Our robot cells hand round parts between machines, and each part must be held on its centre, from outside or inside. We need a flat three-jaw pneumatic centric gripper that carries our own fingers.

1. Volume is 300 a year. The maker is a precision machine shop that cuts from stock. There is no budget for moulds or casting tools, and one fitter builds each gripper with hand tools and a small press.
2. Each jaw travels 20 mm at 80 mm/s. The three stay in step, even when one finger touches first, and repeat their centre within 0.05 mm.
3. At 6 bar it grips inward with 375 N in all and carries 1.9 kg by friction alone (coefficient 0.1, twofold margin). Both are measured 25 mm above the finger face.
4. Fingers may be 100 mm long. Supply is filtered, dried air at 2 to 8 bar.
5. It fits inside a 175 mm circle, stands no more than 58 mm from robot face to finger face, and weighs no more than 1.7 kg without fingers.
6. The robot face has three M6 threads on a 60 mm circle and two 5 mm pins opposite each other on the same circle.
7. Each finger is held by two M4 screws 12.5 mm apart, in 7 mm centring sleeves.
8. An 8 mm ejector rod must pass through the centre.
9. Air comes by two hoses with M5 fittings. No hose may move with a jaw.
10. Our 4 mm round magnetic switches must be able to report open and shut.
11. It works indoors at 5 to 60 °C, protected to IP40.
12. It runs 1.5 million cycles between greasings, and our own fitter can change the sliding seals.

# The design

**How much air force, and where to put it**

I start with the grip. It is 375 N in all, so 125 N a jaw, and that also settles the payload: 375 × 0.1 / (2 × 9.81) = 1.9 kg. The cylinder must give more than 125 N, because a finger force above the guide tips the jaw and makes it rub. The height limit is 58 mm, the centre must stay open, and the hoses must stand still.

The usual answer is one piston in the middle that drives the jaws through wedges. At 45 degrees it needs 20 mm of travel, about 8 mm for the piston and 5 mm for a floor, all under jaws and guides that take 29 mm. That is 62 mm. A steeper wedge shortens the travel but needs more piston force and rubs more. Fixed cylinders beyond the arm tips keep the height, but each adds some 33 mm to a 75 mm arm. That makes a radius of 108 mm where 87.5 is allowed.

So I make each jaw its own cylinder. It slides over a piston that is fixed to the body, and the bore lies in steel that the guide needs anyway. The jaw body is 32.2 mm wide and 19.7 high. A round bore of 17 mm with two 6 mm rods leaves 170 mm², or 102 N at 6 bar, which is too little. A round bore that is large enough needs more than 22 mm and pushes the height past 58. An oval bore of 28 × 17 mm fits between the corner screws. Less the two rods it has 357 mm², which gives 214 N for closing.

I allow 18 N for the seals, still to be measured. With greased guides at 0.1 and the reactions at the ends of the 37 mm teeth, a finger loaded 46.7 mm above the cylinder's axis gets 196 / (1 + 0.2 × 46.7/37) = 157 N. When shut, the well in the middle of the housing shortens the engaged teeth to about 33 mm, and 153 N are left. If the load spreads along the teeth instead of sitting at their ends, it is 196 / (1 + 0.3 × 46.7/33) = 138 N, or 414 N in all. A bore only 14.5 mm high would save 2.5 mm of height, but leave 350 N there, 25 N short of the brief.

**Guiding a short jaw under a long finger**

At 8 bar the rated grip rises to 167 N, and in gripping from inside, where no rods take up area, the bore can give a 100 mm finger 229 N if the guides rub at only 0.05. That acts 122 mm above the teeth, so the moment is 28 N m. I give each side of the jaw three thin teeth that reach about 3.2 mm into square grooves. Six teeth over 33 mm see a peak of 6M/(bL²) = 8 MPa. One tooth a side would see three times that. If one finger is blocked and takes all three jaws' grip, the six teeth see about 24 MPa. That bends them at the root to about 450 MPa, where the core of their steel yields at about 600.

The jaw is 16MnCr5, case hardened, with teeth and bore ground after the quench and the bore polished for its seals. The housing is milled from 6061 and hard anodised, so the jaws run directly in it. The tooth is 0.045 mm thinner than the groove as cut, and the coating leaves 0.02. Two grease pockets cross the teeth on each side.

**Air to a cylinder that moves**

Each piston is 7075 aluminium and stands on two hollow rods screwed into a stainless hub. The rods are also the air lines, so nothing flexes. One rod opens beyond the piston and pushes the end plate outward. The other has a cross hole just before the piston and pushes the jaw's inner wall inward. The rods pass their bushes with 0.125 mm of clearance all round, so they don't fight the teeth for the guiding.

The two M5 ports stand in recesses either side of jaw 1. Air goes down through the housing into ducts milled in the bottom plate. The centre bore leaves no room for two ring ducts on one level, so only the opening air runs round the hub's foot. The closing air climbs a slanted hole to a groove round the hub, between two O-rings. A 2 mm NBR gasket in a 1.6 mm recess seals the ducts at 20% squeeze, while plate and housing meet metal to metal. At 80 mm/s the three jaws take 3 × 357 × 80 = 86 cm³/s, which is 49 m/s in the 1.5 mm closing feed. I accept that, since one velocity head at 6 bar is only about 0.1 bar.

**Keeping three jaws in step**

Three separate cylinders don't centre anything. Racks on a central pinion would tie them together, but their backlash goes straight into the centring. I prefer a ring that turns on the hub, with three links to the jaws, because a ground pin in an eye can be held to 0.01 mm of play. The crank pins sit at 18 mm and the links are 24 mm long. The ring turns 54 degrees for the full stroke and stays 29 degrees short of the dead point when open.

In normal work the ring carries only the difference between jaws. The worst case is one jaw blocked near the shut end while opening at 8 bar. The other two then push with 2 × 331 N, and at a link angle of 48 degrees the link carries 990 N. The link is bowed past the ring's bush, so it bends as well: about 340 MPa at its middle, which is light for hardened O1. The ring runs on a honed bronze bush.

The links must not take the end stops. The jaw's inner wall meets the piston when open, and the end plate meets it when shut.

**The rest of the body**

The arms reach 75 mm and are hollowed from below to save weight. Hub and bottom plate leave a 10 mm bore. A steel cover, laser cut from 1.52 mm sheet, closes the top, and a lip on each jaw shuts the cover's notch when open. The switches clamp in two C-slots beside jaws 2 and 3, where pairs of magnets pass them. Two slots are enough, since the ring ties the jaws together. Screws, dowels, O-rings, magnets, nuts, plugs and sealing balls are bought. At 300 a year everything else is milled, turned or laser cut.

**Putting it together and getting back in**

Dowels, gasket and bottom plate go on the housing first, then the ring with its pins and bush, the links, the hub and the rods. Each jaw slides in over its rods with seals, bushes and magnets fitted. Its piston goes in through the open bore and is held by two M4 nuts, and the end plate closes it. Last, the jaw pins are pressed in from below through access holes, which are then plugged, and the cover goes on.

To change a rod seal, the fitter vents both air lines, draws that jaw's pin, takes off end plate and piston, slides the jaw out and picks the seal out through its bush. Hub, rods and gasket stay. The price is a press fit in the service path, so the pin has a threaded tail to pull it by.

**Check against the brief**

- Stroke: met, 20 mm between the piston stops.
- Speed: to be tested.
- Centring within 0.05 mm: to be tested. I estimate 0.025 mm out of step when open and 0.04 when shut. Guide play also tilts a long finger, though each grip takes it up the same way.
- 375 N and 1.9 kg: to be tested. The sum gives 459 N when shut. If the load spreads along the teeth instead of sitting at their ends, it falls to about 414 N, which still carries 414 × 0.1 / (2 × 9.81) = 2.1 kg.
- 100 mm fingers: allowed, but there the grip drops to 113 to 118 N a jaw and the payload to about 1.7 kg. With the load spread along the teeth, only 93 N and 1.4 kg are left.
- 2 to 8 bar: to be tested. By the sums above teeth and links stand 8 bar; a pressure test of the whole and smooth running at 2 bar are still to come.
- Size: met, a 157 mm circle where 175 is allowed, and 54.5 mm high where 58 is.
- Mass: met, about 1.6 kg against 1.7.
- Robot face, finger face, M5 ports and still hoses: met. Three 6.6 mm holes and two 5 mm pin holes lie on the 60 mm circle, each jaw has two M4 threads 12.5 mm apart in 7 mm seats, and both ports are in the fixed housing.
- Ejector rod: met, 10 mm bore.
- Switches: slots and magnets fitted; switching to be tested.
- IP40: met with the mounting bolts in, since they bar the two breathers, and the gaps round the jaws are 0.2 mm where a 1 mm wire must stay out. The guides are covered but not sealed, so fine dust gets in.
- 5 to 60 °C: met by NBR seals (good to about 100 °C) and lithium grease (about 120 °C). At 5 °C the housing closes on the teeth by 39 × 15 × 0.000012 = 0.007 mm, of 0.02 mm play.
- 1.5 million cycles: to be tested; I plan to renew the grease at 2 million.
- Seal change by the fitter: met, with the gripper off the robot and a small press for the jaw pin.
- Volume and tooling: met, with no moulds or castings.
- Build by one fitter: met, as all joints are screwed, glued or pressed, and the largest press fit is a 9.2 mm bush.

Nothing in the gripper holds the part if the air fails. So two bought pilot-operated check valves go in the box, one for each hose, to sit close to the gripper with the pilot fed from the other line. Each has a hand vent on the gripper's side, and the manual has both opened before service, since the jaws stay under pressure until then. How long the trapped air holds a part is to be tested, and the tests of speed and of running at 2 bar are done with the valves in.

design.py (build123d, millimetres) builds the pieces and their assembly, and ends with product, the parts list, where each made piece names the folder of its shop programs. Its other words: bodies: what moves as one, the first standing still; joins: how the copies of a body hold; joints: a tree, each at 0 in the pose drawn; stops: copies that meet at the end of a range; loops: pins that close a linkage; cables: drawn only; order: each copy with the way it comes from, and how far; show: about six seconds of the product at work; stands: false if it is held, hung or bolted down; mounted: what a wall, door or bench holds; carries: the load of its use; yearly: how many are made in a year; spec: the ratings, loads, sizes and flows of such a product; drives: what moves each axis; tools: tool points with their payload; tolerances: datums, sizes and fits that matter, by piece. Part 1 of 2:

FILE: design.py
"""Three-jaw pneumatic centric gripper with a long stroke.

Each jaw is a double-acting cylinder that rides over a fixed oval piston. The piston stands on two hollow rods, which
bring the air from the hub. A ring and three links under the jaws keep them in step.
"""
from math import acos, asin, cos, degrees, pi, radians, sin, sqrt, tan

from build123d import *


ARMS = (0, 120, 240)
FLANKS = (60, 180, 300)
STROKE = 20
PITCH = {2: 0.4, 2.5: 0.45, 3: 0.5, 4: 0.7, 5: 0.8, 6: 1}  # ISO 261, coarse
CLEARANCE = {2: 2.4, 2.5: 2.9, 3: 3.4, 6: 6.6}  # ISO 273, medium
SUNK_HEAD = {2: 4.48, 2.5: 5.6, 3: 6.72}  # ISO 10642
PORT_M, FINGER_M, AUX_M, SMALL_M = 5, 4, 2.5, 2  # ISO metric threads
PLATE_M, DIRECT_M, HUB_M, ACCESS_M = 3, 3, 2.5, 6  # plate screws, direct ports, hub screws, access plugs
DRILL_POINT = 140
LEAD_IN = 0.3
EDGE = 0.4

# Body outline
TIP_R = 75
TOP_Z = 44.5
ARM_TOP_W = 47
ARM_FOOT_W = 65
FLANK_R = 65
FLANK_LEAN = 30
FLANK_CENTRE = (ARM_FOOT_W / 2 + FLANK_R) / sin(radians(60))
FLANK_SETBACK = (ARM_FOOT_W - ARM_TOP_W) / 2
CREASE_Z = TOP_Z - FLANK_SETBACK / tan(radians(FLANK_LEAN))
MOUNT_R = 30  # three M6 bolts on a 60 mm circle
MOUNT_D = CLEARANCE[6]
BORE_D = 10

# Bottom plate and gasket
PLATE_T = 5
FOOT_Z = PLATE_T  # plate and housing meet metal to metal
GASKET_T, RECESS_DEPTH, RECESS_BAND = 2, 1.6, 0.03  # NBR 60, gauged to 0.1, laid dry: 14 to 25% squeeze
GASKET_LAND, GASKET_ROOM, GASKET_HOLE_PLAY = 3, 0.5, 0.5
GASKET_SLOT_W, GASKET_FEED_D = 3, 4.2  # wider than duct and feed by what the squeezed rubber spreads
GASKET_WINDOW, GASKET_RELIEF, GASKET_OVERRUN = 44, 21, 10  # degrees; room for the rubber where no duct runs
PLATE_SCREWS = ((24, 0), (36, 26), (36, -26), (69, 0))  # along and across each arm
PLATE_SCREW_L, PLATE_TAP = 10, 6
DOWELS = ((34, 10), (-40, 0))
DOWEL_SLIP, DOWEL_GRIP = 0.03, 0.02  # reamers over and under size
LOCATOR_D, LOCATOR_ANGLES = 5, (90, 270)  # H7, on the bolt circle, for the adapter's ISO 2338 pins
LOCATOR_OVER = 0.01  # reamed over by what anodising closes them
DUCT_W, DUCT_DEPTH = 2.4, 2.3  # air ducts in the plate
DUCT_RING_R, DUCT_KNEE_R, DUCT_KNEE_ANGLE = 15, 36, 41

# Housing
CHANNEL_W, CHANNEL_Z = 32.6, 22.8
GROOVE_W, GROOVE_SPAN = 1.4, 39  # square flanks
GROOVE_Z, GROOVE_PITCH = 32.25, 4
GROOVE_ZS = [GROOVE_Z + k * GROOVE_PITCH for k in (-1, 0, 1)]
LEDGE_W, LEDGE_Z = 35.2, 42.9
WELL_D = 49.5
WELL_Z = 13.5
BAY_Y, BAY_SLANT, NEST_R = 16, 45, 3.75  # room for a link; its nose nests the eye over the access hole
ACCESS_D = 5  # the jaw pin is pressed in and drawn out through it
POCKET_X, POCKET_L, POCKET_W, POCKET_DEPTH, POCKET_CORNER = 55, 18, 48, 14.5, 7  # saves weight
SENSOR_W, SENSOR_Y, SENSOR_Z, SENSOR_START = 3.2, 20.2, 41.7, 17.5
SENSOR_D, SENSOR_L = 4.2, 55
SENSOR_GROOVES = ((120, 1), (240, -1))  # arm, side
PORT_R, PORT_Z, PORT_RECESS_W = 42, 23, 10  # M5 hose ports
PORT_TAP = 7
OPEN_PORT, CLOSE_PORT = 300, 60
BREATHER_D, BREATHER_Z = 2.8, 32.6

# Cover
COVER_T = 1.52  # 16 gauge sheet
COVER_PLAY = 0.25
COVER_END = 56
NOTCH_W, NOTCH_START, NOTCH_CORNER = 22, 31.3, 3
COVER_SCREW_R = 10.7
SMALL_SCREW_L, SMALL_TAP = 6, 5.2  # M2 at cover and end plates

# Jaw: x runs outward from its inner face, y and z from the cylinder's axis
AXIS_Z = 32.85
JAW_R = 34.5  # inner face when open
JAW_L, JAW_W, JAW_H = 37, 32.2, 19.7
GUIDE_PLAY = 0.045  # hard anodising leaves 0.02; the teeth are ground to suit their housing
TOOTH_T, TOOTH_SPAN = GROOVE_W - GUIDE_PLAY, GROOVE_SPAN - GUIDE_PLAY
TOOTH_LEAD = 0.5  # tumbling rounds the flanks' ends as well
GREASE_D, GREASE_DEPTH = 7, 1.5  # two grease pockets across the teeth of each side
LIP_L, LIP_T = 4, 1.5  # shuts the cover's notch when open
BLOCK_X, BLOCK_L, BLOCK_W, BLOCK_TOP, BLOCK_CORNER = 28.5, 22, 18, 21.65, 1
BLOCK_FOOT_R = 0.8
FINGER_PITCH, SLEEVE_D = 12.5, 7  # seats for 7 h7 centring sleeves
SLEEVE_DEPTH, FINGER_TAP = 2.5, 9  # M4
AUX_PITCH = 12  # M2.5
AUX_TAP = 5
CROSS_D, CROSS_DROP = 2.5, 4
MAGNET_D, MAGNET_T, MAGNET_X, MAGNET_Z = 3, 2, 18, 7.45  # in both sides, a pole toward the sensor groove
MAGNET_PITCH = 4.5  # a pair to a side, one north and one south outward: their field runs along the groove
MAGNET_PLAY, MAGNET_DEPTH = 0.1, 2.2

# Cylinder
OVAL_W, OVAL_H = 28, 17  # ground after the quench and polished to Ra 0.2
OVAL_FLAT = OVAL_W - OVAL_H
WALL_T = 7  # the jaw's inner wall
MOUTH_L, MOUTH_ANGLE = 0.6, 30  # lead-in for the seals
CORD, GLAND_W = 1.5, 2  # oval seals, rod seals and their grooves
PISTON_GLAND_H, PLUG_GLAND_H = 14.35, 14.6  # 12% squeeze where the seal slides, 20% where it rests
PISTON_T, PISTON_H, PAD_D, PAD_T = 5.5, OVAL_H - 0.3, 4, 0.5
END_T, END_H, END_CORNER = 2.5, 19.6, 1
END_SCREW_Y, END_SCREW_Z = 13.5, 7.25
PLUG_L, PLUG_H, PLUG_LAND = 4, OVAL_H - 0.1, 0.9
NUT_ROOM_H, NUT_ROOM_DEPTH = 9, 4.5
BUSH_D, BUSH_L, BUSH_PRESS, BUSH_MOUTH = 9.2, 2.5, 0.04, 0.7  # the mouth clears the rod's flange
BUSH_BORE = 6.25  # the teeth guide the jaw; the bush is one wall of the seal's groove, and clears the rod
ROD_GLAND_D, ROD_PASS_D = 8.65, 6.6  # 12% squeeze; the fitted seal's bore is 5.65

# Rods: z runs outward from the shoulder on the hub
ROD_D, ROD_L, ROD_SEAL_BORE = 6, 28, 5.8
ROD_FLANGE_D, ROD_FLANGE_T = 7.2, 0.4
ROD_ROOT = ROD_FLANGE_T + (ROD_FLANGE_D - ROD_D) / 2
ROD_RUN, ROD_TAPER = 25, 20  # the seal's track ends in a cone that leads the seal on
STUD_D, STUD_PITCH, STUD_L, STUD_TAP = 5, 0.5, 6.7, 7.5
NECK_D, NECK_SEAT_D = 4.2, 5.8  # O-ring gland at the hub
SMALL_CORD, SMALL_GLAND_W = 1, 1.5
PISTON_HOLE_D, PISTON_PASS_D = 5.2, 4.1
SPIGOT_L, SPIGOT_LAND, SPIGOT_EDGE = 3.6, 1.1, 0.1  # its end bears on the floor of the piston's hole
SPIGOT_GLAND_D, SPIGOT_SEAL_BORE, STUD_SEAL_BORE = 3.6, 3.5, 4
SPIGOT_D = PISTON_HOLE_D - 0.08
TAPER_END = ROD_RUN + (ROD_D - SPIGOT_D) / 2 / tan(radians(ROD_TAPER))
TAIL_D, TAIL_L = 4, 5.8  # M4
ROD_END = ROD_L + SPIGOT_L + TAIL_L
AIRWAY_D, AIRWAY_DEPTH = 2.9, 34
OUTLET_D, OUTLET_Z = 1.5, 27.1  # beyond the cone, where the seal never touches
KEY_AF, KEY_SOCKET, KEY_DEPTH = 2, 2.04, 2  # for an ISO 2936 hexagon key
KEY_PILOT_DEPTH = {"opening": 12, "closing": 3}  # the deep one meets the airway

# Hub
COLLAR_D, COLLAR_BORE, COLLAR_BORE_DEPTH = 12.6, 11, 1.5
HEAD_D, HEAD_Z, HEAD_FLAT = 36, 23, 14
STEP_Z, STEP_FLAT = 40.8, 10  # room for the jaws' lips
SEAT_D, JOURNAL_BORE = 24, 26
SEAT_PLAY, RING_PLAY, JOURNAL_EDGE = 0.06, 0.02, 0.2
FOOT_D, JOURNAL_D = SEAT_D - SEAT_PLAY, JOURNAL_BORE - RING_PLAY
JOURNAL_GROOVE_D, JOURNAL_GROOVE_Z = 25, 16.5  # holds grease
HUB_GLAND_D, HUB_GLAND_ZS = 22.4, (6.65, 12.05)
GALLERY_D, GALLERY_Z, GALLERY_HOLE_D = 21.5, 9.4, 1.4  # joins the three closing risers
FEED_D, FEED_MOUTH, FEED_Z = 1.5, 3, 9.8  # closing air, through the housing into the gallery
RELIEF_DEPTH = 1  # the feed opens in a vee round the seat, behind the O-ring that passes it
RISER_D, RISER_R, RISER_ANGLE, RISER_DEPTH = 2.3, 8.5, 44, 27.25  # closing ahead of each arm, opening behind
BALL_D, BALL_GRIP, BALL_SEAT = 2.5, 0.03, 2.5  # a pressed ball plugs each closing riser
HUB_SCREW_ANGLE, HUB_SCREW_L, HUB_TAP = -10, 8, 4.5  # one to each arm
HUB_DOWEL_D, HUB_DOWEL_ANGLE, HUB_DOWEL_DEPTH, HUB_DOWEL_SLIP = 2.5, 21, 4, 0.02  # two clock the hub

# Synchroniser
CRANK_R, LINK_L = 18, 24
PIN_D, PIN_L, PIN_DEPTH = 4, 8, 4.8
PIVOT_D, EYE_PLAY = PIN_D + 0.01, 0.01  # link pins and jaw pins are 4 m6
JAW_PIN_X = WALL_T / 2
JAW_PIN_L, JAW_PIN_LEAD, JAW_PIN_SEAT, JAW_PIN_GRIP = 9.3, 0.6, 6, 0.02  # pressed into the jaw, ground H5 and h5
PULL_M, PULL_L = 3, 5  # a tail for the tool that presses the pin in and draws it out
RING_D, RING_BORE, RING_T = 44, 28, 5
SCALLOP_D, SCALLOP_R, SCALLOP_ANGLE = 11, 21.5, 40  # room for the jaw pins' tails when shut
FLANGE_D, FLANGE_T, RING_BUSH_L = 31, 1, 9.4
RING_BUSH_D = RING_BORE - 0.03  # bonded in, since a press would close the thin bush's honed bore
LINK_T, EYE_R, EYE_D, LINK_BACK_R, LINK_BELLY_R = 3, 3.5, PIVOT_D + EYE_PLAY, 35, 15
RING_Z = WELL_Z + FLANGE_T
LINK_Z = RING_Z + RING_T + 0.05


def polar(r, angle):
    return r * cos(radians(angle)), r * sin(radians(angle))


def turned(point, angle):
    c, s = polar(1, angle)
    return point[0] * c - point[1] * s, point[0] * s + point[1] * c


def crank_angle(pin_r):
    """How far a crank pin stands ahead of its arm when the jaw pin is pin_r from the centre."""
    return degrees(acos((CRANK_R**2 + pin_r**2 - LINK_L**2) / (2 * CRANK_R * pin_r)))


def link_angle(crank):
    return -degrees(asin(CRANK_R * sin(radians(crank)) / LINK_L))


def point_length(d):
    return d / 2 / tan(radians(DRILL_POINT / 2))


def tap_drill(size, depth, pitch=None):
    """Diameter and full depth of the drilled hole under a blind thread."""
    pitch = pitch or PITCH[size]
    return round(size - pitch, 2), depth + 1.6 * pitch


def ream_drill(d, depth):
    """Diameter and full depth of the drilled hole under a blind reamed one."""
    return round(d - 0.2, 2), depth + 0.6


JAW_PIN_R = JAW_R + JAW_PIN_X
CRANK_OPEN, CRANK_SHUT = crank_angle(JAW_PIN_R), crank_angle(JAW_PIN_R - STROKE)
RING_SWING = CRANK_SHUT - CRANK_OPEN
PISTON_R = HEAD_FLAT + ROD_L
ROD_YS = (-OVAL_FLAT / 2, OVAL_FLAT / 2)  # opening, closing: on the axes of the bore's round ends
MOUNTS = [polar(MOUNT_R, a) for a in FLANKS]
PORTS = [polar(PORT_R, a) for a in (OPEN_PORT, CLOSE_PORT)]
SCREW_SPOTS = [turned(p, a) for a in ARMS for p in PLATE_SCREWS]
LOCATORS = [polar(MOUNT_R, a) for a in LOCATOR_ANGLES]
JAW_PINS = [polar(JAW_PIN_R, a) for a in ARMS]
CRANK_PINS = [polar(CRANK_R, a + CRANK_OPEN) for a in ARMS]
COVER_SCREWS = [polar(COVER_SCREW_R, a) for a in FLANKS]
OPEN_RISERS = [polar(RISER_R, a - RISER_ANGLE) for a in ARMS]
CLOSE_RISERS = [polar(RISER_R, a + RISER_ANGLE) for a in ARMS]
HUB_SCREWS = [polar(RISER_R, a + HUB_SCREW_ANGLE) for a in ARMS]
HUB_DOWELS = [polar(RISER_R, a + HUB_DOWEL_ANGLE) for a in ARMS[:2]]
HUB_GROOVES = [*[(HUB_GLAND_D, z) for z in HUB_GLAND_ZS], (GALLERY_D, GALLERY_Z), (JOURNAL_GROOVE_D, JOURNAL_GROOVE_Z)]
GREASE_POCKETS = [(k * JAW_L / 3, j * ((TOOTH_SPAN + GREASE_D) / 2 - GREASE_DEPTH)) for j in (-1, 1) for k in (1, 2)]
MAGNETS = [(MAGNET_X + i * MAGNET_PITCH / 2, side) for side in (-1, 1) for i in (-1, 1)]
END_SCREWS = [(i * END_SCREW_Y, j * END_SCREW_Z) for i, j in ((1, 1), (-1, 1), (-1, -1), (1, -1))]
FINGER_HOLES = [(BLOCK_X + i * FINGER_PITCH / 2, 0) for i in (-1, 1)]
AUX_HOLES = [(x, j * AUX_PITCH / 2) for x, _ in FINGER_HOLES for j in (-1, 1)]
FEED_R = SEAT_D / 2 + FEED_Z - FOOT_Z  # from here a hole rises at 45 degrees to the hub's gallery
FEED = polar(FEED_R, RISER_ANGLE)
FEED_WAY = Vector(*polar(-1, RISER_ANGLE), 1).normalized()
FROM_ORIGIN = (Align.MIN, Align.CENTER)
ON_BASE = (Align.CENTER, Align.CENTER, Align.MIN)


def level(z):
    return Plane.XY.offset(z)


def from_above(points, z):
    return Locations(*[Pos(x, y, z) for x, y in points])


def from_below(points, z):
    return Locations(*[Pos(x, y, z) * Rot(180, 0, 0) for x, y in points])


class Drilled(BasePartObject):
    """A hole along -z in steps of (diameter, depth), with a 90 degree mouth and the drill's point."""

    def __init__(self, *steps, mouth=0, point=True):
        first = steps[0][0]
        rim, top = [(0, 0), (max(mouth, first) / 2, 0)], max(mouth - first, 0) / 2
        for d, depth in steps:
            rim += [(d / 2, top), (d / 2, depth)]
            top = depth
        rim.append((0, top + point * point_length(steps[-1][0])))
        section = Face(Wire.make_polygon([(r, 0, -z) for r, z in dict.fromkeys(rim)]))
        super().__init__(Solid.revolve(section, 360, Axis.Z), mode=Mode.SUBTRACT)


class Tapped(Drilled):
    def __init__(self, size, depth):
        super().__init__((size, depth), tap_drill(size, depth), mouth=size + EDGE)


class PinSeat(Drilled):
    def __init__(self, d, depth):
        super().__init__((d - DOWEL_GRIP, depth), ream_drill(d, depth), mouth=d + 2 * LEAD_IN)


def half_section(points):
    """The face that a turned piece is revolved from; points are (diameter, z)."""
    with BuildSketch(Plane.XZ) as section:
        Polygon(*[(d / 2, z) for d, z in points], align=None)
    return section.sketch


def oval(height, plane=Plane.XY):
    with BuildSketch(plane) as shape:
        SlotCenterToCenter(OVAL_FLAT, height)
    return shape.sketch


def hexagon(across_flats, z):
    with BuildSketch(level(z)) as shape:
        RegularPolygon(across_flats / 2, 6, major_radius=False)
    return shape.sketch


def body_outline(z=0):
    with BuildSketch(level(z)) as outline:
        Polygon(*[turned((TIP_R, j * ARM_TOP_W / 2), a) for a in ARMS for j in (-1, 1)], align=None)
        with PolarLocations(FLANK_CENTRE, 3, FLANKS[0]):
            Circle(FLANK_R, mode=Mode.SUBTRACT)
    return outline.sketch


def flank_slope(setback, lean):
    """What a slope takes off the flank on +x: a cone between two arms, and a flat along each."""
    run = FLANK_SETBACK + 2
    top_r = FLANK_R + setback
    side = Plane(origin=(FLANK_CENTRE, 0, 0), x_dir=(*polar(1, 150), 0), z_dir=(*polar(1, 60), 0))
    with BuildPart() as slope:
        with BuildSketch(side) as wedge:
            Polygon((top_r, TOP_Z), (top_r - run, TOP_Z), (top_r - run, TOP_Z - run / tan(radians(lean))), align=None)
        revolve(axis=Axis(side.origin, (0, 0, 1)), revolution_arc=60)
        flat = extrude(wedge.sketch, amount=TIP_R / 3, dir=side.z_dir)
        mirror(flat, about=Plane.XZ)
    return slope.part


def sensor_groove():
    """The mouth of a C-slot, from its inner end, on the axis of its round channel."""
    r = SENSOR_W / 2
    with BuildPart() as groove:
        with BuildSketch():
            SlotCenterPoint((TIP_R / 2, 0), (0, 0), SENSOR_W)
        extrude(amount=TOP_Z - SENSOR_Z + 1)
        with BuildSketch():
            with BuildLine():
                RadiusArc((-r, 0), (0, r), r)
                Polyline((0, r), (TIP_R, r), (TIP_R, 0), (-r, 0))
            make_face()
        revolve(axis=-Axis.X, revolution_arc=180)
    return groove.part


def bay_outline():
    """The link's outer eye runs along the straight wall, and its bowed back clears the slanted one."""
    apex = JAW_PIN_R + NEST_R / tan(radians(BAY_SLANT / 2))
    knee = apex - (BAY_Y + NEST_R) / tan(radians(BAY_SLANT))
    with BuildSketch() as outline:
        Polygon((0, -NEST_R), (apex, -NEST_R), (knee, BAY_Y), (0, BAY_Y), align=None)
        fillet(outline.vertices().sort_by(Axis.X)[-2:], NEST_R)
    return outline.sketch


def hub_seat_section():
    """A bore whose mouth and relief both slope gently for the O-rings."""
    run = 1 / tan(radians(MOUTH_ANGLE))
    return half_section([
        (0, FOOT_Z), (SEAT_D, FOOT_Z), (SEAT_D, GALLERY_Z - RELIEF_DEPTH * run), (SEAT_D + 2 * RELIEF_DEPTH, GALLERY_Z),
        (SEAT_D, GALLERY_Z + RELIEF_DEPTH * run), (SEAT_D, WELL_Z - LEAD_IN * run), (SEAT_D + 2 * LEAD_IN, WELL_Z),
        (0, WELL_Z)])


def make_housing():
    slopes = [flank_slope(FLANK_SETBACK, FLANK_LEAN), flank_slope(FLANK_SETBACK + LEAD_IN, 2 * FLANK_LEAN)]
    groove, bay = sensor_groove(), bay_outline()
    with BuildPart() as housing:
        extrude(body_outline(FOOT_Z), amount=TOP_Z - FOOT_Z)
        for slope in slopes:
            with PolarLocations(0, 3, FLANKS[0]):
                add(slope, mode=Mode.SUBTRACT)
        # Guide channels, the cover's ledges and the guide grooves
        cuts = [(CHANNEL_W, CHANNEL_Z, TOP_Z), (LEDGE_W, LEDGE_Z, TOP_Z)]
        for width, z, height in cuts + [(GROOVE_SPAN, z - GROOVE_W / 2, GROOVE_W) for z in GROOVE_ZS]:
            with BuildSketch(level(z)):
                with PolarLocations(0, 3):
                    Rectangle(TIP_R + 1, width, align=FROM_ORIGIN)
            extrude(amount=height, mode=Mode.SUBTRACT)
        # Well for the ring, bays for the links, seat for the hub
        with BuildSketch(level(WELL_Z)):
            Circle(WELL_D / 2)
            with PolarLocations(0, 3):
                add(bay)
        extrude(amount=TOP_Z, mode=Mode.SUBTRACT)
        revolve(hub_seat_section(), Axis.Z, mode=Mode.SUBTRACT)
        with from_below(JAW_PINS, FOOT_Z):
            Drilled((ACCESS_D, WELL_Z), mouth=ACCESS_D + EDGE)
        with BuildSketch(level(FOOT_Z)):
            with PolarLocations(POCKET_X, 3):
                RectangleRounded(POCKET_L, POCKET_W, POCKET_CORNER)
        extrude(amount=POCKET_DEPTH, mode=Mode.SUBTRACT)
        for arm, side in SENSOR_GROOVES:
            line = Rot(0, 0, arm) * Pos(0, side * SENSOR_Y, SENSOR_Z)
            with Locations(line * Pos(SENSOR_START, 0, 0)):
                add(groove, mode=Mode.SUBTRACT)
            with Locations(line * Pos(TIP_R, 0, 0) * Rot(0, 90, 0)):
                Drilled((SENSOR_D, SENSOR_L))
        # Hose ports in their recesses, each with a breather for the well above it
        for angle in (OPEN_PORT, CLOSE_PORT):
            with BuildSketch(level(PORT_Z)):
                SlotCenterPoint(polar(PORT_R + PORT_RECESS_W, angle), polar(PORT_R, angle), PORT_RECESS_W)
            extrude(amount=TOP_Z, mode=Mode.SUBTRACT)
            with Locations(Rot(0, 0, angle) * Pos(PORT_R - PORT_RECESS_W / 2 + EDGE, 0, BREATHER_Z) * Rot(0, 90, 0)):
                Drilled((BREATHER_D, PORT_R - WELL_D / 2), mouth=BREATHER_D + 3 * EDGE)
        with from_above(PORTS, PORT_Z):
            Drilled((PORT_M, PORT_TAP), (PORT_M - PITCH[PORT_M], PORT_Z), mouth=PORT_M + EDGE)
        with Locations((*FEED, FOOT_Z)):
            Cone(FEED_MOUTH / 2, 0, FEED_MOUTH / 2, align=ON_BASE, mode=Mode.SUBTRACT)
        with Locations(Plane((*FEED, FOOT_Z), z_dir=-FEED_WAY)):
            Drilled((FEED_D, WELL_Z - FOOT_Z))
        with from_above(MOUNTS, TOP_Z):
            Drilled((MOUNT_D, TOP_Z), mouth=MOUNT_D + EDGE)
        with from_below(SCREW_SPOTS, FOOT_Z):
            Tapped(PLATE_M, PLATE_TAP)
        with from_below(DOWELS, FOOT_Z):
            PinSeat(PIN_D, PIN_DEPTH)
    return housing.part


def duct_lines():
    """The straight air ducts: the opening and the closing feed, then spurs from the ring duct to two opening risers."""
    opening = [PORTS[0], polar(DUCT_KNEE_R, -DUCT_KNEE_ANGLE), OPEN_RISERS[0]]
    closing = [PORTS[1], polar(DUCT_KNEE_R, DUCT_KNEE_ANGLE), FEED]
    return [opening, closing, *[[polar(r, a - RISER_ANGLE) for r in (DUCT_RING_R, RISER_R)] for a in ARMS[1:]]]


def duct_plan(width=DUCT_W, overrun=0):
    with BuildSketch() as ducts:
        with BuildLine(mode=Mode.PRIVATE) as ring:
            CenterArc((0, 0), DUCT_RING_R, ARMS[1] - RISER_ANGLE - overrun, ARMS[2] + overrun)
        SlotArc(ring.wire(), width)
        for line in duct_lines():
            for a, b in zip(line, line[1:]):
                SlotCenterPoint((Vector(a) + Vector(b)) / 2, b, width)
    return ducts.sketch


def gasket_outline(room=0):
    """A disc under the hub, and a band along each feed."""
    width = DUCT_W + 2 * (GASKET_LAND + room)
    with BuildSketch() as outline:
        Circle(DUCT_RING_R + width / 2)
        for line in duct_lines()[:2]:
            for a, b in zip(line, line[1:]):
                SlotCenterPoint((Vector(a) + Vector(b)) / 2, b, width)
    return outline.sketch


def make_bottom_plate():
    with BuildPart() as plate:
        extrude(body_outline(), amount=PLATE_T)
        chamfer(plate.edges().filter_by(Plane.XY), LEAD_IN)
        for shape, depth in ((gasket_outline(GASKET_ROOM), RECESS_DEPTH), (duct_plan(), DUCT_DEPTH)):
            extrude(level(PLATE_T) * shape, amount=depth, dir=(0, 0, -1), mode=Mode.SUBTRACT)
        for spots, d in (([(0, 0)], BORE_D), (MOUNTS, MOUNT_D), (LOCATORS, LOCATOR_D + LOCATOR_OVER),
                         (PORTS, DIRECT_M), (JAW_PINS, ACCESS_M)):
            with from_below(spots, 0):
                Drilled((d, PLATE_T), mouth=d + 2 * LEAD_IN)
        for spots, d, z in ((DOWELS, PIN_D + DOWEL_SLIP, PLATE_T),
                            (HUB_DOWELS, HUB_DOWEL_D + HUB_DOWEL_SLIP, PLATE_T - RECESS_DEPTH)):
            with from_above(spots, z):
                Drilled((d, PLATE_T), mouth=d + 2 * LEAD_IN)
        for spots, size in ((SCREW_SPOTS, PLATE_M), (HUB_SCREWS, HUB_M)):
            with from_below(spots, 0):
                Drilled((CLEARANCE[size], PLATE_T), mouth=SUNK_HEAD[size] + EDGE)
    return plate.part


def make_gasket():
    with BuildPart() as gasket:
        extrude(gasket_outline(), amount=GASKET_T)
        extrude(duct_plan(GASKET_SLOT_W, GASKET_OVERRUN), amount=GASKET_T, dir=(0, 0, 1), mode=Mode.SUBTRACT)
        # A window in the ring duct's gap, and three reliefs under the hub, two of which pass its dowels
        reliefs = [(RISER_R, a + HUB_DOWEL_ANGLE, GASKET_RELIEF) for a in ARMS]
        with BuildSketch():
            for r, start, span in [(DUCT_RING_R, -GASKET_WINDOW / 2, GASKET_WINDOW), *reliefs]:
                with BuildLine(mode=Mode.PRIVATE) as window:
                    CenterArc((0, 0), r, start, span)
                SlotArc(window.wire(), GASKET_SLOT_W)
        extrude(amount=GASKET_T, dir=(0, 0, 1), mode=Mode.SUBTRACT)
        for spots, d in (([(0, 0)], BORE_D + GASKET_HOLE_PLAY), (HUB_SCREWS, HUB_M + GASKET_HOLE_PLAY), ([FEED], GASKET_FEED_D)):
            with Locations(*spots):
                Hole(d / 2)
    return gasket.part


def cover_outline():
    with BuildSketch() as outline:
        Circle(WELL_D / 2 - COVER_PLAY)
        with PolarLocations(0, 3):
            Rectangle(COVER_END, LEDGE_W - 2 * COVER_PLAY, align=FROM_ORIGIN)
        with PolarLocations(NOTCH_START, 3):
            RectangleRounded(COVER_END, NOTCH_W, NOTCH_CORNER, align=FROM_ORIGIN, mode=Mode.SUBTRACT)
        Circle(COLLAR_D / 2 + COVER_PLAY, mode=Mode.SUBTRACT)
    return outline.sketch


def make_cover():
    with BuildPart() as cover:
        extrude(cover_outline(), amount=COVER_T)
        with from_above(COVER_SCREWS, COVER_T):
            Drilled((CLEARANCE[SMALL_M], COVER_T), mouth=SUNK_HEAD[SMALL_M])
    return cover.part


def tooth_outline(z=0, span=TOOTH_SPAN):
    with BuildSketch(level(z)) as outline:
        Rectangle(JAW_L, span, align=FROM_ORIGIN)
        chamfer(outline.vertices(), TOOTH_LEAD + (span - TOOTH_SPAN) / 2)
    return outline.sketch


def block_outline(z=0):
    with BuildSketch(level(z)) as outline:
        with Locations((BLOCK_X, 0)):
            Rectangle(BLOCK_L, BLOCK_W)
        fillet(outline.vertices().group_by(Axis.X)[0], BLOCK_CORNER)
        chamfer(outline.vertices().group_by(Axis.X)[-1], EDGE)
    return outline.sketch


def magnet_place(x, side):
    return Pos(x, side * JAW_W / 2, MAGNET_Z) * Rot(-side * 90, 0, 0)


def make_jaw():
    deck = JAW_H / 2
    with BuildPart() as jaw:
        with BuildSketch(Plane.YZ):
            Rectangle(JAW_W, JAW_H)
        extrude(amount=JAW_L)
        for z in GROOVE_ZS:
            extrude(tooth_outline(z - AXIS_Z), amount=TOOTH_T / 2, both=True)
        with Locations(*GREASE_POCKETS):
            Hole(GREASE_D / 2)
        with Locations((-LIP_L / 2, 0, deck - LIP_T / 2)):
            Box(LIP_L, JAW_W, LIP_T)
        # Finger block: blended into the deck, and reaching out over the end plate
        with BuildSketch(level(deck)):
            add(block_outline())
            Rectangle(JAW_L, JAW_W, align=FROM_ORIGIN, mode=Mode.INTERSECT)
        foot = extrude(amount=BLOCK_TOP - deck).edges().group_by(Axis.Z)[0]
        fillet(foot.sort_by(Axis.X)[:-1], BLOCK_FOOT_R)
        extrude(block_outline(deck), amount=BLOCK_TOP - deck)
        chamfer(jaw.edges().group_by(Axis.Z)[-1], EDGE)
        with from_above(FINGER_HOLES, BLOCK_TOP):
            Drilled((SLEEVE_D, SLEEVE_DEPTH), (FINGER_M, FINGER_TAP), tap_drill(FINGER_M, FINGER_TAP),
                    mouth=SLEEVE_D + 2 * LEAD_IN)
        with from_above(AUX_HOLES, BLOCK_TOP):
            Tapped(AUX_M, AUX_TAP)
        with Locations(*[Pos(BLOCK_X, j * BLOCK_W / 2, BLOCK_TOP - CROSS_DROP) * Rot(-j * 90, 0, 0) for j in (-1, 1)]):
            Drilled((CROSS_D, BLOCK_W / 2), mouth=CROSS_D + 2 * LEAD_IN, point=False)
        # Cylinder bore, and a bush seat and seal gland for each rod
        mouth = Plane.YZ.offset(JAW_L)
        extrude(oval(OVAL_H, mouth), amount=WALL_T - JAW_L, mode=Mode.SUBTRACT)
        flare = oval(OVAL_H + 2 * MOUTH_L * tan(radians(MOUTH_ANGLE)), -mouth)
        extrude(flare, amount=2 * MOUTH_L, taper=MOUTH_ANGLE, mode=Mode.SUBTRACT)
        with Locations(*[mouth * Pos(y, z) for y, z in END_SCREWS]):
            Tapped(SMALL_M, SMALL_TAP)
        with Locations(*[Pos(0, y, 0) * Rot(0, -90, 0) for y in ROD_YS]):
            Drilled((BUSH_D, BUSH_L), (ROD_GLAND_D, BUSH_L + GLAND_W), (ROD_PASS_D, WALL_T), mouth=BUSH_D + 2 * LEAD_IN)
        with from_below([(JAW_PIN_X, 0)], -deck):
            Drilled((PIVOT_D - JAW_PIN_GRIP, JAW_PIN_SEAT), mouth=PIN_D + 2 * LEAD_IN, point=False)
        with Locations(*[magnet_place(*spot) for spot in MAGNETS]):
            Drilled((MAGNET_D + MAGNET_PLAY, MAGNET_DEPTH))
    return jaw.part


def end_plate_outline():
    with BuildSketch() as outline:
        RectangleRounded(JAW_W, END_H, END_CORNER)
    return outline.sketch


def make_end_plate():
    with BuildPart() as plate:
        extrude(end_plate_outline(), amount=END_T)
        extrude(oval(PLUG_GLAND_H), amount=-PLUG_L)
        extrude(oval(PLUG_H), amount=-PLUG_LAND)
        extrude(oval(PLUG_H, level(-PLUG_L)), amount=PLUG_L - PLUG_LAND - GLAND_W)
        chamfer(plate.edges().group_by(Axis.Z)[0], LEAD_IN)
        extrude(oval(NUT_ROOM_H, level(-PLUG_L)), amount=NUT_ROOM_DEPTH, mode=Mode.SUBTRACT)
        with from_above(END_SCREWS, END_T):
            Drilled((CLEARANCE[SMALL_M], END_T), mouth=SUNK_HEAD[SMALL_M])
    return plate.part


def make_piston():
    land = (PISTON_T - GLAND_W) / 2
    with BuildPart() as piston:
        extrude(oval(PISTON_GLAND_H), amount=PISTON_T)
        for z in (0, PISTON_T - land):
            extrude(oval(PISTON_H, level(z)), amount=land)
        rims = piston.edges().group_by(Axis.Z)
        chamfer(rims[0] + rims[-1], LEAD_IN)
        # The pad is the stop when open, and lets the air reach the whole face
        with Locations((0, 0, -PAD_T)):
            Cylinder(PAD_D / 2, PAD_T, align=ON_BASE)
        with from_below([(y, 0) for y in ROD_YS], 0):
            Drilled((PISTON_HOLE_D, SPIGOT_L), (PISTON_PASS_D, PISTON_T), mouth=PISTON_HOLE_D + 2 * LEAD_IN)
    return piston.part


def rod(kind):
    gland, tail = ROD_L + SPIGOT_LAND, ROD_L + SPIGOT_L
    with BuildPart() as part:
        revolve(half_section([
            (0, -STUD_L), (STUD_D - 2 * EDGE, -STUD_L), (STUD_D, EDGE - STUD_L), (STUD_D, -SMALL_GLAND_W),
            (NECK_D, -SMALL_GLAND_W), (NECK_D, 0), (ROD_FLANGE_D, 0), (ROD_FLANGE_D, ROD_FLANGE_T),
            (ROD_D, ROD_ROOT), (ROD_D, ROD_RUN), (SPIGOT_D, TAPER_END),
            (SPIGOT_D, gland), (SPIGOT_GLAND_D, gland), (SPIGOT_GLAND_D, gland + SMALL_GLAND_W),
            (SPIGOT_D, gland + SMALL_GLAND_W), (SPIGOT_D, tail - SPIGOT_EDGE), (SPIGOT_D - 2 * SPIGOT_EDGE, tail),
            (TAIL_D, tail), (TAIL_D, ROD_END - EDGE), (TAIL_D - 2 * EDGE, ROD_END), (0, ROD_END)]), Axis.Z)
        with from_below([(0, 0)], -STUD_L):
            Drilled((AIRWAY_D, AIRWAY_DEPTH))
        with Locations((0, 0, ROD_END)):
            Drilled((KEY_AF, KEY_PILOT_DEPTH[kind]))
        extrude(hexagon(KEY_SOCKET, ROD_END), amount=-KEY_DEPTH, mode=Mode.SUBTRACT)
        if kind == "closing":
            with Locations(Pos(0, 0, OUTLET_Z) * Rot(90, 0, 0)):
                Hole(OUTLET_D / 2)
    return part.part


def make_opening_rod():
    return rod("opening")


def make_closing_rod():
    return rod("closing")


def make_rod_bush():
    with BuildPart() as bush:
        Cylinder((BUSH_D + BUSH_PRESS) / 2, BUSH_L, align=ON_BASE)
        chamfer(bush.edges().group_by(Axis.Z)[-1], LEAD_IN / 2)
        with from_below([(0, 0)], 0):
            Drilled((BUSH_BORE, BUSH_L), mouth=BUSH_BORE + 2 * BUSH_MOUTH)
    return bush.part


def make_hub():
    with BuildPart() as hub:
        revolve(half_section([
            (BORE_D, FOOT_Z), (FOOT_D - 2 * LEAD_IN, FOOT_Z), (FOOT_D, FOOT_Z + LEAD_IN), (FOOT_D, WELL_Z),
            (JOURNAL_D - 2 * JOURNAL_EDGE, WELL_Z), (JOURNAL_D, WELL_Z + JOURNAL_EDGE),
            (JOURNAL_D, HEAD_Z), (HEAD_D, HEAD_Z), (HEAD_D, LEDGE_Z), (COLLAR_D, LEDGE_Z),
            (COLLAR_D, TOP_Z), (COLLAR_BORE, TOP_Z), (COLLAR_BORE, TOP_Z - COLLAR_BORE_DEPTH),
            (BORE_D, TOP_Z - COLLAR_BORE_DEPTH)]), Axis.Z)
        for d, z in HUB_GROOVES:
            with BuildSketch(level(z)):
                Circle(HEAD_D / 2)
                Circle(d / 2, mode=Mode.SUBTRACT)
            extrude(amount=SMALL_GLAND_W / 2, both=True, mode=Mode.SUBTRACT)
        for flat, z in ((HEAD_FLAT, HEAD_Z), (STEP_FLAT, STEP_Z)):
            with BuildSketch(level(z)):
                with PolarLocations(flat, 3):
                    Rectangle(HEAD_D, HEAD_D, align=FROM_ORIGIN)
            extrude(amount=TOP_Z, mode=Mode.SUBTRACT)
        with Locations(*[along(a, HEAD_FLAT, y) for a in ARMS for y in ROD_YS]):
            Drilled((NECK_SEAT_D, SMALL_GLAND_W), (STUD_D, STUD_TAP), tap_drill(STUD_D, STUD_TAP, STUD_PITCH),
                    mouth=NECK_SEAT_D + EDGE)
        with from_below(OPEN_RISERS + CLOSE_RISERS, FOOT_Z):
            Drilled((RISER_D, RISER_DEPTH))
        with from_below(CLOSE_RISERS, FOOT_Z):
            Drilled((BALL_D - BALL_GRIP, BALL_SEAT), mouth=BALL_D + LEAD_IN, point=False)
        with Locations(*[along(a + RISER_ANGLE, SEAT_D / 2, 0, GALLERY_Z - AXIS_Z) for a in ARMS]):
            Drilled((GALLERY_HOLE_D, SEAT_D / 2 - RISER_R))
        with from_below(HUB_SCREWS, FOOT_Z):
            Tapped(HUB_M, HUB_TAP)
        with from_below(HUB_DOWELS, FOOT_Z):
            PinSeat(HUB_DOWEL_D, HUB_DOWEL_DEPTH)
        with from_above(COVER_SCREWS, LEDGE_Z):
            Tapped(SMALL_M, SMALL_TAP)
    return hub.part


def make_ring():
    with BuildPart() as ring:
        with BuildSketch():
            Circle(RING_D / 2)
            Circle(RING_BORE / 2, mode=Mode.SUBTRACT)
        extrude(amount=RING_T)
        chamfer(ring.edges().filter_by(GeomType.CIRCLE), LEAD_IN)
        with from_above([polar(CRANK_R, a) for a in ARMS], RING_T):
            Drilled((PIVOT_D - DOWEL_GRIP, RING_T), mouth=PIN_D + 2 * LEAD_IN)
        with PolarLocations(SCALLOP_R, 3, SCALLOP_ANGLE):
            Hole(SCALLOP_D / 2)
    return ring.part


def make_ring_bush():
    with BuildPart() as bush:
        revolve(half_section([
            (JOURNAL_BORE, 0), (FLANGE_D, 0), (FLANGE_D, FLANGE_T), (RING_BUSH_D, FLANGE_T),
            (RING_BUSH_D, RING_BUSH_L - LEAD_IN), (RING_BUSH_D - 2 * LEAD_IN, RING_BUSH_L),
            (JOURNAL_BORE + 2 * LEAD_IN, RING_BUSH_L), (JOURNAL_BORE, RING_BUSH_L - LEAD_IN)]), Axis.Z)
    return bush.part


def link_outline():
    """Two eyes joined by two tangent arcs; the belly clears the ring's bush when the jaws are shut."""
    half = LINK_L / 2
    back = Vector(-half, sqrt((LINK_BACK_R - EYE_R) ** 2 - half**2)).normalized() * EYE_R
    belly = Vector(half, -sqrt((LINK_BELLY_R + EYE_R) ** 2 - half**2)).normalized() * EYE_R
    far_back, far_belly = (LINK_L - back.X, back.Y), (LINK_L - belly.X, belly.Y)
    with BuildSketch() as outline:
        with BuildLine():
            ThreePointArc(back, (-EYE_R, 0), belly)
            RadiusArc(belly, far_belly, LINK_BELLY_R)
            ThreePointArc(far_belly, (LINK_L + EYE_R, 0), far_back)
            RadiusArc(far_back, back, -LINK_BACK_R)
        make_face()
    return outline.sketch


def make_link():
    with BuildPart() as link:
        extrude(link_outline(), amount=LINK_T)
        with Locations((0, 0), (LINK_L, 0)):
            Hole(EYE_D / 2)
        chamfer(link.edges(Select.LAST).filter_by(GeomType.CIRCLE), LEAD_IN)
    return link.part


def make_jaw_pin():
    end = -JAW_PIN_L - PULL_L
    with BuildPart() as pin:
        revolve(half_section([
            (0, end), (PULL_M - 2 * EDGE, end), (PULL_M, end + EDGE), (PULL_M, -JAW_PIN_L), (PIVOT_D, -JAW_PIN_L),
            (PIVOT_D, -JAW_PIN_LEAD), (PIVOT_D - 2 * LEAD_IN, 0), (0, 0)]), Axis.Z)
    return pin.part


def sunk_screw(d, length, key):
    head, tip = SUNK_HEAD[d], d / 10
    with BuildPart() as screw:
        revolve(half_section([(0, -length), (d - 2 * tip, -length), (d, tip - length), (d, (d - head) / 2),
                              (head, 0), (0, 0)]), Axis.Z)
        extrude(hexagon(key, 0), amount=-d / 2, mode=Mode.SUBTRACT)
    return screw.part


def make_small_screw():
    return sunk_screw(SMALL_M, SMALL_SCREW_L, 1.3)


def make_plate_screw():
    return sunk_screw(PLATE_M, PLATE_SCREW_L, 2)


def make_hub_screw():
    return sunk_screw(HUB_M, HUB_SCREW_L, 1.5)


def set_screw(d, length, key):
    tip = d / 10
    with BuildPart() as screw:
        revolve(half_section([(0, -length), (d - 2 * tip, -length), (d, tip - length), (d, 0), (0, 0)]), Axis.Z)
        extrude(hexagon(key, 0), amount=-0.4 * length, mode=Mode.SUBTRACT)
    return screw.part


def make_port_plug():
    return set_screw(DIRECT_M, 3, 1.5)


def make_access_plug():
    return set_screw(ACCESS_M, 5, 3)


def make_riser_ball():
    with BuildPart() as ball:
        Sphere(BALL_D / 2)
    return ball.part


def make_piston_nut():
    across_flats, height = 7, 3.2
    with BuildPart() as nut:
        extrude(hexagon(across_flats, 0), amount=height)
        Hole(TAIL_D / 2)
    return nut.part


def dowel(d):
    with BuildPart() as pin:
        Cylinder(d / 2, PIN_L, align=ON_BASE)
        chamfer(pin.edges().filter_by(GeomType.CIRCLE), d / 10)
    return pin.part


def make_link_pin():
    return dowel(PIVOT_D)


def make_plate_dowel():
    return dowel(PIN_D)


def make_hub_dowel():
    return dowel(HUB_DOWEL_D)


def make_magnet():
    with BuildPart() as magnet:
        Cylinder(MAGNET_D / 2, MAGNET_T, align=ON_BASE)
    return magnet.part


def o_ring(bore, cord):
    with BuildPart() as ring:
        Torus((bore + cord) / 2, cord / 2)
    return ring.part


def make_rod_seal():
    return o_ring(ROD_SEAL_BORE, CORD)


def make_stud_seal():
    return o_ring(STUD_SEAL_BORE, SMALL_CORD)


def make_spigot_seal():
    return o_ring(SPIGOT_SEAL_BORE, SMALL_CORD)


def make_hub_seal():
    return o_ring(SEAT_D - 2 * SMALL_CORD, SMALL_CORD)


def make_oval_seal():
    """A round O-ring as it lies in an oval groove."""
    with BuildPart() as seal:
        for way in (1, -1):
            with BuildSketch(Plane.YZ.offset(way * OVAL_FLAT / 2)) as cord:
                with Locations((-way * (PISTON_GLAND_H + OVAL_H) / 4, 0)):
                    Circle(CORD / 2)
            revolve(axis=Axis((way * OVAL_FLAT / 2, 0, 0), (0, 0, 1)), revolution_arc=180)
            extrude(cord.sketch, amount=-way * OVAL_FLAT)
    return seal.part


def along(arm, r, y=0, z=0):
    """A place r out along an arm, y and z off the cylinder's axis, with its own z pointing outward."""
    return Rot(0, 0, arm) * Pos(r, y, AXIS_Z + z) * Plane.YZ.location

if __name__ == "__main__":
    jaw, end_plate, piston, link, jaw_pin = make_jaw(), make_end_plate(), make_piston(), make_link(), make_jaw_pin()
    opening_rod, closing_rod, rod_bush = make_opening_rod(), make_closing_rod(), make_rod_bush()
    oval_seal, rod_seal, stud_seal, hub_seal = make_oval_seal(), make_rod_seal(), make_stud_seal(), make_hub_seal()
    small_screw, plate_screw, hub_screw = make_small_screw(), make_plate_screw(), make_hub_screw()
    link_pin, plate_dowel, nut, plug, magnet = (make_link_pin(), make_plate_dowel(), make_piston_nut(),
                                                make_port_plug(), make_magnet())
    spigot_seal, access_plug, ball, hub_dowel = make_spigot_seal(), make_access_plug(), make_riser_ball(), make_hub_dowel()
    ball_z = FOOT_Z + BALL_SEAT - sqrt(BALL_D**2 - RISER_D**2) / 2
    dowel_z = FOOT_Z + PIN_DEPTH - PIN_L
    jaw_places = [Rot(0, 0, a) * Pos(JAW_R, 0, AXIS_Z) for a in ARMS]
    end_r = JAW_R + JAW_L
    assembly = Compound(children=[
        Location() * make_housing(),  # Housing-1
        Location() * make_bottom_plate(),  # Bottom plate-1
        Pos(0, 0, PLATE_T - (RECESS_DEPTH + GASKET_T) / 2) * make_gasket(),  # Gasket-1
        Pos(0, 0, LEDGE_Z) * make_cover(),  # Cover-1
        Location() * make_hub(),  # Hub-1
        Pos(0, 0, RING_Z) * Rot(0, 0, CRANK_OPEN) * make_ring(),  # Ring-1
        Pos(0, 0, WELL_Z) * make_ring_bush(),  # Ring bush-1
        *[Pos(*p, LINK_Z) * Rot(0, 0, a + link_angle(CRANK_OPEN)) * link for a, p in zip(ARMS, CRANK_PINS)],  # Link
        *[Pos(*p, LINK_Z + LINK_T - PIN_L) * link_pin for p in CRANK_PINS],  # Link pin
        *[Pos(*p, AXIS_Z - JAW_H / 2 + JAW_PIN_SEAT) * jaw_pin for p in JAW_PINS],  # Jaw pin
        *[place * jaw for place in jaw_places],  # Jaw
        *[along(a, end_r) * end_plate for a in ARMS],  # End plate
        *[along(a, PISTON_R) * piston for a in ARMS],  # Piston
        *[along(a, HEAD_FLAT, ROD_YS[0]) * opening_rod for a in ARMS],  # Opening rod
        *[along(a, HEAD_FLAT, ROD_YS[1]) * closing_rod for a in ARMS],  # Closing rod
        *[along(a, JAW_R, y) * rod_bush for a in ARMS for y in ROD_YS],  # Rod bush
        *[along(a, JAW_R + BUSH_L + GLAND_W / 2, y) * rod_seal for a in ARMS for y in ROD_YS],  # Rod seal
        *[along(a, HEAD_FLAT - SMALL_GLAND_W / 2, y) * stud_seal for a in ARMS for y in ROD_YS],  # Stud seal
        *[along(a, PISTON_R + SPIGOT_LAND + SMALL_GLAND_W / 2, y) * spigot_seal for a in ARMS for y in ROD_YS],  # Spigot seal
        *[along(a, PISTON_R + PISTON_T / 2) * oval_seal for a in ARMS],  # Oval seal
        *[along(a, end_r - PLUG_LAND - GLAND_W / 2) * oval_seal for a in ARMS],  # Oval seal
        *[Pos(0, 0, z) * hub_seal for z in HUB_GLAND_ZS],  # Hub seal
        *[along(a, PISTON_R + PISTON_T, y) * nut for a in ARMS for y in ROD_YS],  # Piston nut
        *[place * magnet_place(*spot) * Pos(0, 0, -MAGNET_DEPTH) * magnet for place in jaw_places for spot in MAGNETS],  # Magnet
        *[along(a, end_r + END_T, y, z) * small_screw for a in ARMS for y, z in END_SCREWS],  # Small screw
        *[Pos(*p, LEDGE_Z + COVER_T) * small_screw for p in COVER_SCREWS],  # Small screw
        *[Pos(*p, EDGE / 2) * Rot(180, 0, 0) * plate_screw for p in SCREW_SPOTS],  # Plate screw
        *[Pos(*p, EDGE / 2) * Rot(180, 0, 0) * hub_screw for p in HUB_SCREWS],  # Hub screw
        *[Pos(*p, EDGE / 2) * Rot(180, 0, 0) * plug for p in PORTS],  # Port plug
        *[Pos(*p, LEAD_IN) * Rot(180, 0, 0) * access_plug for p in JAW_PINS],  # Access plug
        *[Pos(*p, ball_z) * ball for p in CLOSE_RISERS],  # Riser ball
        *[Pos(*p, dowel_z) * plate_dowel for p in DOWELS],  # Plate dowel
        *[Pos(*p, FOOT_Z + HUB_DOWEL_DEPTH - PIN_L) * hub_dowel for p in HUB_DOWELS],  # Hub dowel
    ])

UP, DOWN = [0, 0, 1], [0, 0, -1]
NUMBERED_ARMS = list(enumerate(ARMS, 1))
BAR, MOST_BAR = 6, 8
CLOSING_AREA = OVAL_FLAT * OVAL_H + pi / 4 * (OVAL_H**2 - 2 * ROD_D**2)
AIR_FORCE = CLOSING_AREA * BAR / 10
# Of the air's 214 N the seals take 18, and the greased teeth a share that grows with the finger: 157 N are left 25 mm
# above the block, where grip and payload are rated, 142 N at 50 mm and 118 N at 100 mm.
JAW_FORCE = 125  # N, a third of the rated grip
PEAK_FORCE = round(JAW_FORCE * MOST_BAR / BAR)
FINGER_L = 100  # the longest finger allowed
JAW_SPEED = 80
PAYLOAD_KG = 1.9


def outward(arm):
    return [*polar(1, arm), 0]


def copies(name, count, n=1):
    """The nth set of so many copies."""
    return [f"{name}-{count * (n - 1) + k + 1}" for k in range(count)]


def put(names, way, travel):
    return {"put": [names] if isinstance(names, str) else names, "from": way, "travel": travel}


def unit(name, base, steps, way, travel):
    """A group that is built aside on its base, and then put in."""
    return [{"group": name, "steps": [{"put": [base]}, *steps]}, put(f"@{name}", way, travel)]


def rod_steps(n, arm):
    steps = []
    for k, kind in enumerate(("Opening", "Closing")):
        inner, outer = (copies(name, 2, n)[k] for name in ("Stud seal", "Spigot seal"))
        seals = [put(inner, outward(arm + 180), 10), put(outer, outward(arm), 10)]
        steps += unit(f"{kind.lower()} rod {n}", f"{kind} rod-{n}", seals, outward(arm), 70)
    return steps


def jaw_steps(n, arm):
    out, back = outward(arm), outward(arm + 180)
    fittings = [put(copies("Rod seal", 2, n), back, 12), put(copies("Rod bush", 2, n), back, 12),
                *[put(disc, outward(arm + 90 * side), 10) for disc, (_, side) in zip(copies("Magnet", 4, n), MAGNETS)]]
    return [*unit(f"jaw unit {n}", f"Jaw-{n}", fittings, out, 50),
            *unit(f"piston unit {n}", f"Piston-{n}", [put(f"Oval seal-{n}", out, 8)], out, 40),
            put(copies("Piston nut", 2, n), out, 35),
            *unit(f"end unit {n}", f"End plate-{n}", [put(f"Oval seal-{n + 3}", back, 8)], out, 15),
            put(copies("Small screw", 4, n), out, 12)]


product = {
    "name": "Three-jaw pneumatic centric gripper",
    "yearly": 300,
    "pieces": {
        "Housing": {"folder": "housing", "material": "aluminium 6061-T6", "finish": "#a39a80 anodised aluminium"},
        "Bottom plate": {"folder": "bottom_plate", "material": "aluminium 6061-T6", "finish": "#c4bab4 anodised aluminium"},
        "Gasket": {"folder": "gasket", "material": "rubber NBR", "finish": "black rubber"},
        "Cover": {"folder": "cover", "material": "steel DC01", "finish": "#505153 blackened steel"},
        "Jaw": {"folder": "jaw", "material": "case-hardening steel 16MnCr5", "finish": "#55555a blackened steel"},
        "End plate": {"folder": "end_plate", "material": "aluminium 6061-T6", "finish": "#55555a anodised aluminium"},
        "Piston": {"folder": "piston", "material": "aluminium 7075-T6", "finish": "aluminium"},
        "Hub": {"folder": "hub", "material": "stainless steel 303", "finish": "stainless steel",
                "threads": [{"male": False, "d": STUD_D, "pitch": STUD_PITCH,
                             "from": [*turned((HEAD_FLAT - SMALL_GLAND_W, y), a), AXIS_Z],
                             "to": [*turned((HEAD_FLAT - STUD_TAP, y), a), AXIS_Z]} for a in ARMS for y in ROD_YS]},
        # The rods' bar is bought quenched and tempered (1.4021 QT800, yield 600 MPa)
        **{f"{kind} rod": {
            "folder": f"{kind.lower()}_rod", "material": "stainless steel 420", "finish": "stainless steel",
            "threads": [
                {"male": True, "d": STUD_D, "pitch": STUD_PITCH, "from": [0, 0, -SMALL_GLAND_W], "to": [0, 0, -STUD_L]},
                {"male": True, "d": TAIL_D, "pitch": PITCH[TAIL_D], "from": [0, 0, ROD_L + SPIGOT_L + 1], "to": [0, 0, ROD_END]}]}
           for kind in ("Opening", "Closing")},
        "Rod bush": {"folder": "rod_bush", "material": "phosphor bronze", "finish": "bronze"},
        "Ring": {"folder": "ring", "material": "alloy steel 42CrMo4", "finish": "blackened steel"},
        "Ring bush": {"folder": "ring_bush", "material": "phosphor bronze", "finish": "bronze"},
        "Link": {"folder": "link", "material": "tool steel O1", "finish": "blackened steel"},
        "Jaw pin": {"folder": "jaw_pin", "material": "case-hardening steel 16MnCr5", "finish": "steel"},
        "Link pin": {"bought": "hardened dowel pin ISO 8734, 4 m6 x 8", "material": "bearing steel 100Cr6",
                     "finish": "steel", "grams": 0.8},
        "Plate dowel": {"bought": "ISO2338 4x8"},
        "Hub dowel": {"bought": "ISO2338 2.5x8"},
        "Small screw": {"bought": "ISO10642 M2x6", "finish": "stainless steel"},
        "Plate screw": {"bought": "ISO10642 M3x10"},
        "Hub screw": {"bought": "ISO10642 M2.5x8"},
        "Port plug": {"bought": "ISO4026 M3x3"},
        "Access plug": {"bought": "ISO4026 M6x5"},
        "Riser ball": {"bought": "BALL 2.5", "finish": "stainless steel"},
        "Piston nut": {"bought": "ISO4032 M4"},
        "Magnet": {"bought": "MAGNET 3x2"},
        "Rod seal": {"bought": "ORING 5.8x1.5", "material": "rubber NBR"},
        "Stud seal": {"bought": "ORING 4x1", "material": "rubber NBR"},
        "Spigot seal": {"bought": "ORING 3.5x1", "material": "rubber NBR"},
        "Hub seal": {"bought": "ORING 22x1", "material": "rubber NBR"},
        "Oval seal": {"bought": "O-ring NBR 70, bore 21, cord 1.5, laid in an oval groove", "material": "rubber NBR",
                      "finish": "black rubber", "grams": 0.15},
    },
    "bodies": {
        "frame": ["Housing-1"],
        "ring": ["Ring-1", "Ring bush-1", *copies("Link pin", 3)],
        **{f"link {n}": [f"Link-{n}"] for n, _ in NUMBERED_ARMS},
        **{f"jaw {n}": [f"Jaw-{n}", f"End plate-{n}", f"Oval seal-{n + 3}", f"Jaw pin-{n}", *copies("Rod bush", 2, n),
                        *copies("Rod seal", 2, n), *copies("Magnet", 4, n), *copies("Small screw", 4, n)]
           for n, _ in NUMBERED_ARMS},
    },
    "joins": [
        ["Ring bush-1", "Ring-1", "glue"],
        *[[part, "Hub-1", "press"] for part in copies("Hub dowel", 2) + copies("Riser ball", 3)],
        *[[f"Jaw pin-{n}", f"Jaw-{n}", "press"] for n, _ in NUMBERED_ARMS],
        *[[pin, "Housing-1", "press"] for pin in copies("Plate dowel", 2)],
        *[[pin, "Ring-1", "press"] for pin in copies("Link pin", 3)],
        *[[bush, f"Jaw-{n}", "press"] for n, _ in NUMBERED_ARMS for bush in copies("Rod bush", 2, n)],
        *[[disc, f"Jaw-{n}", "glue"] for n, _ in NUMBERED_ARMS for disc in copies("Magnet", 4, n)],
    ],
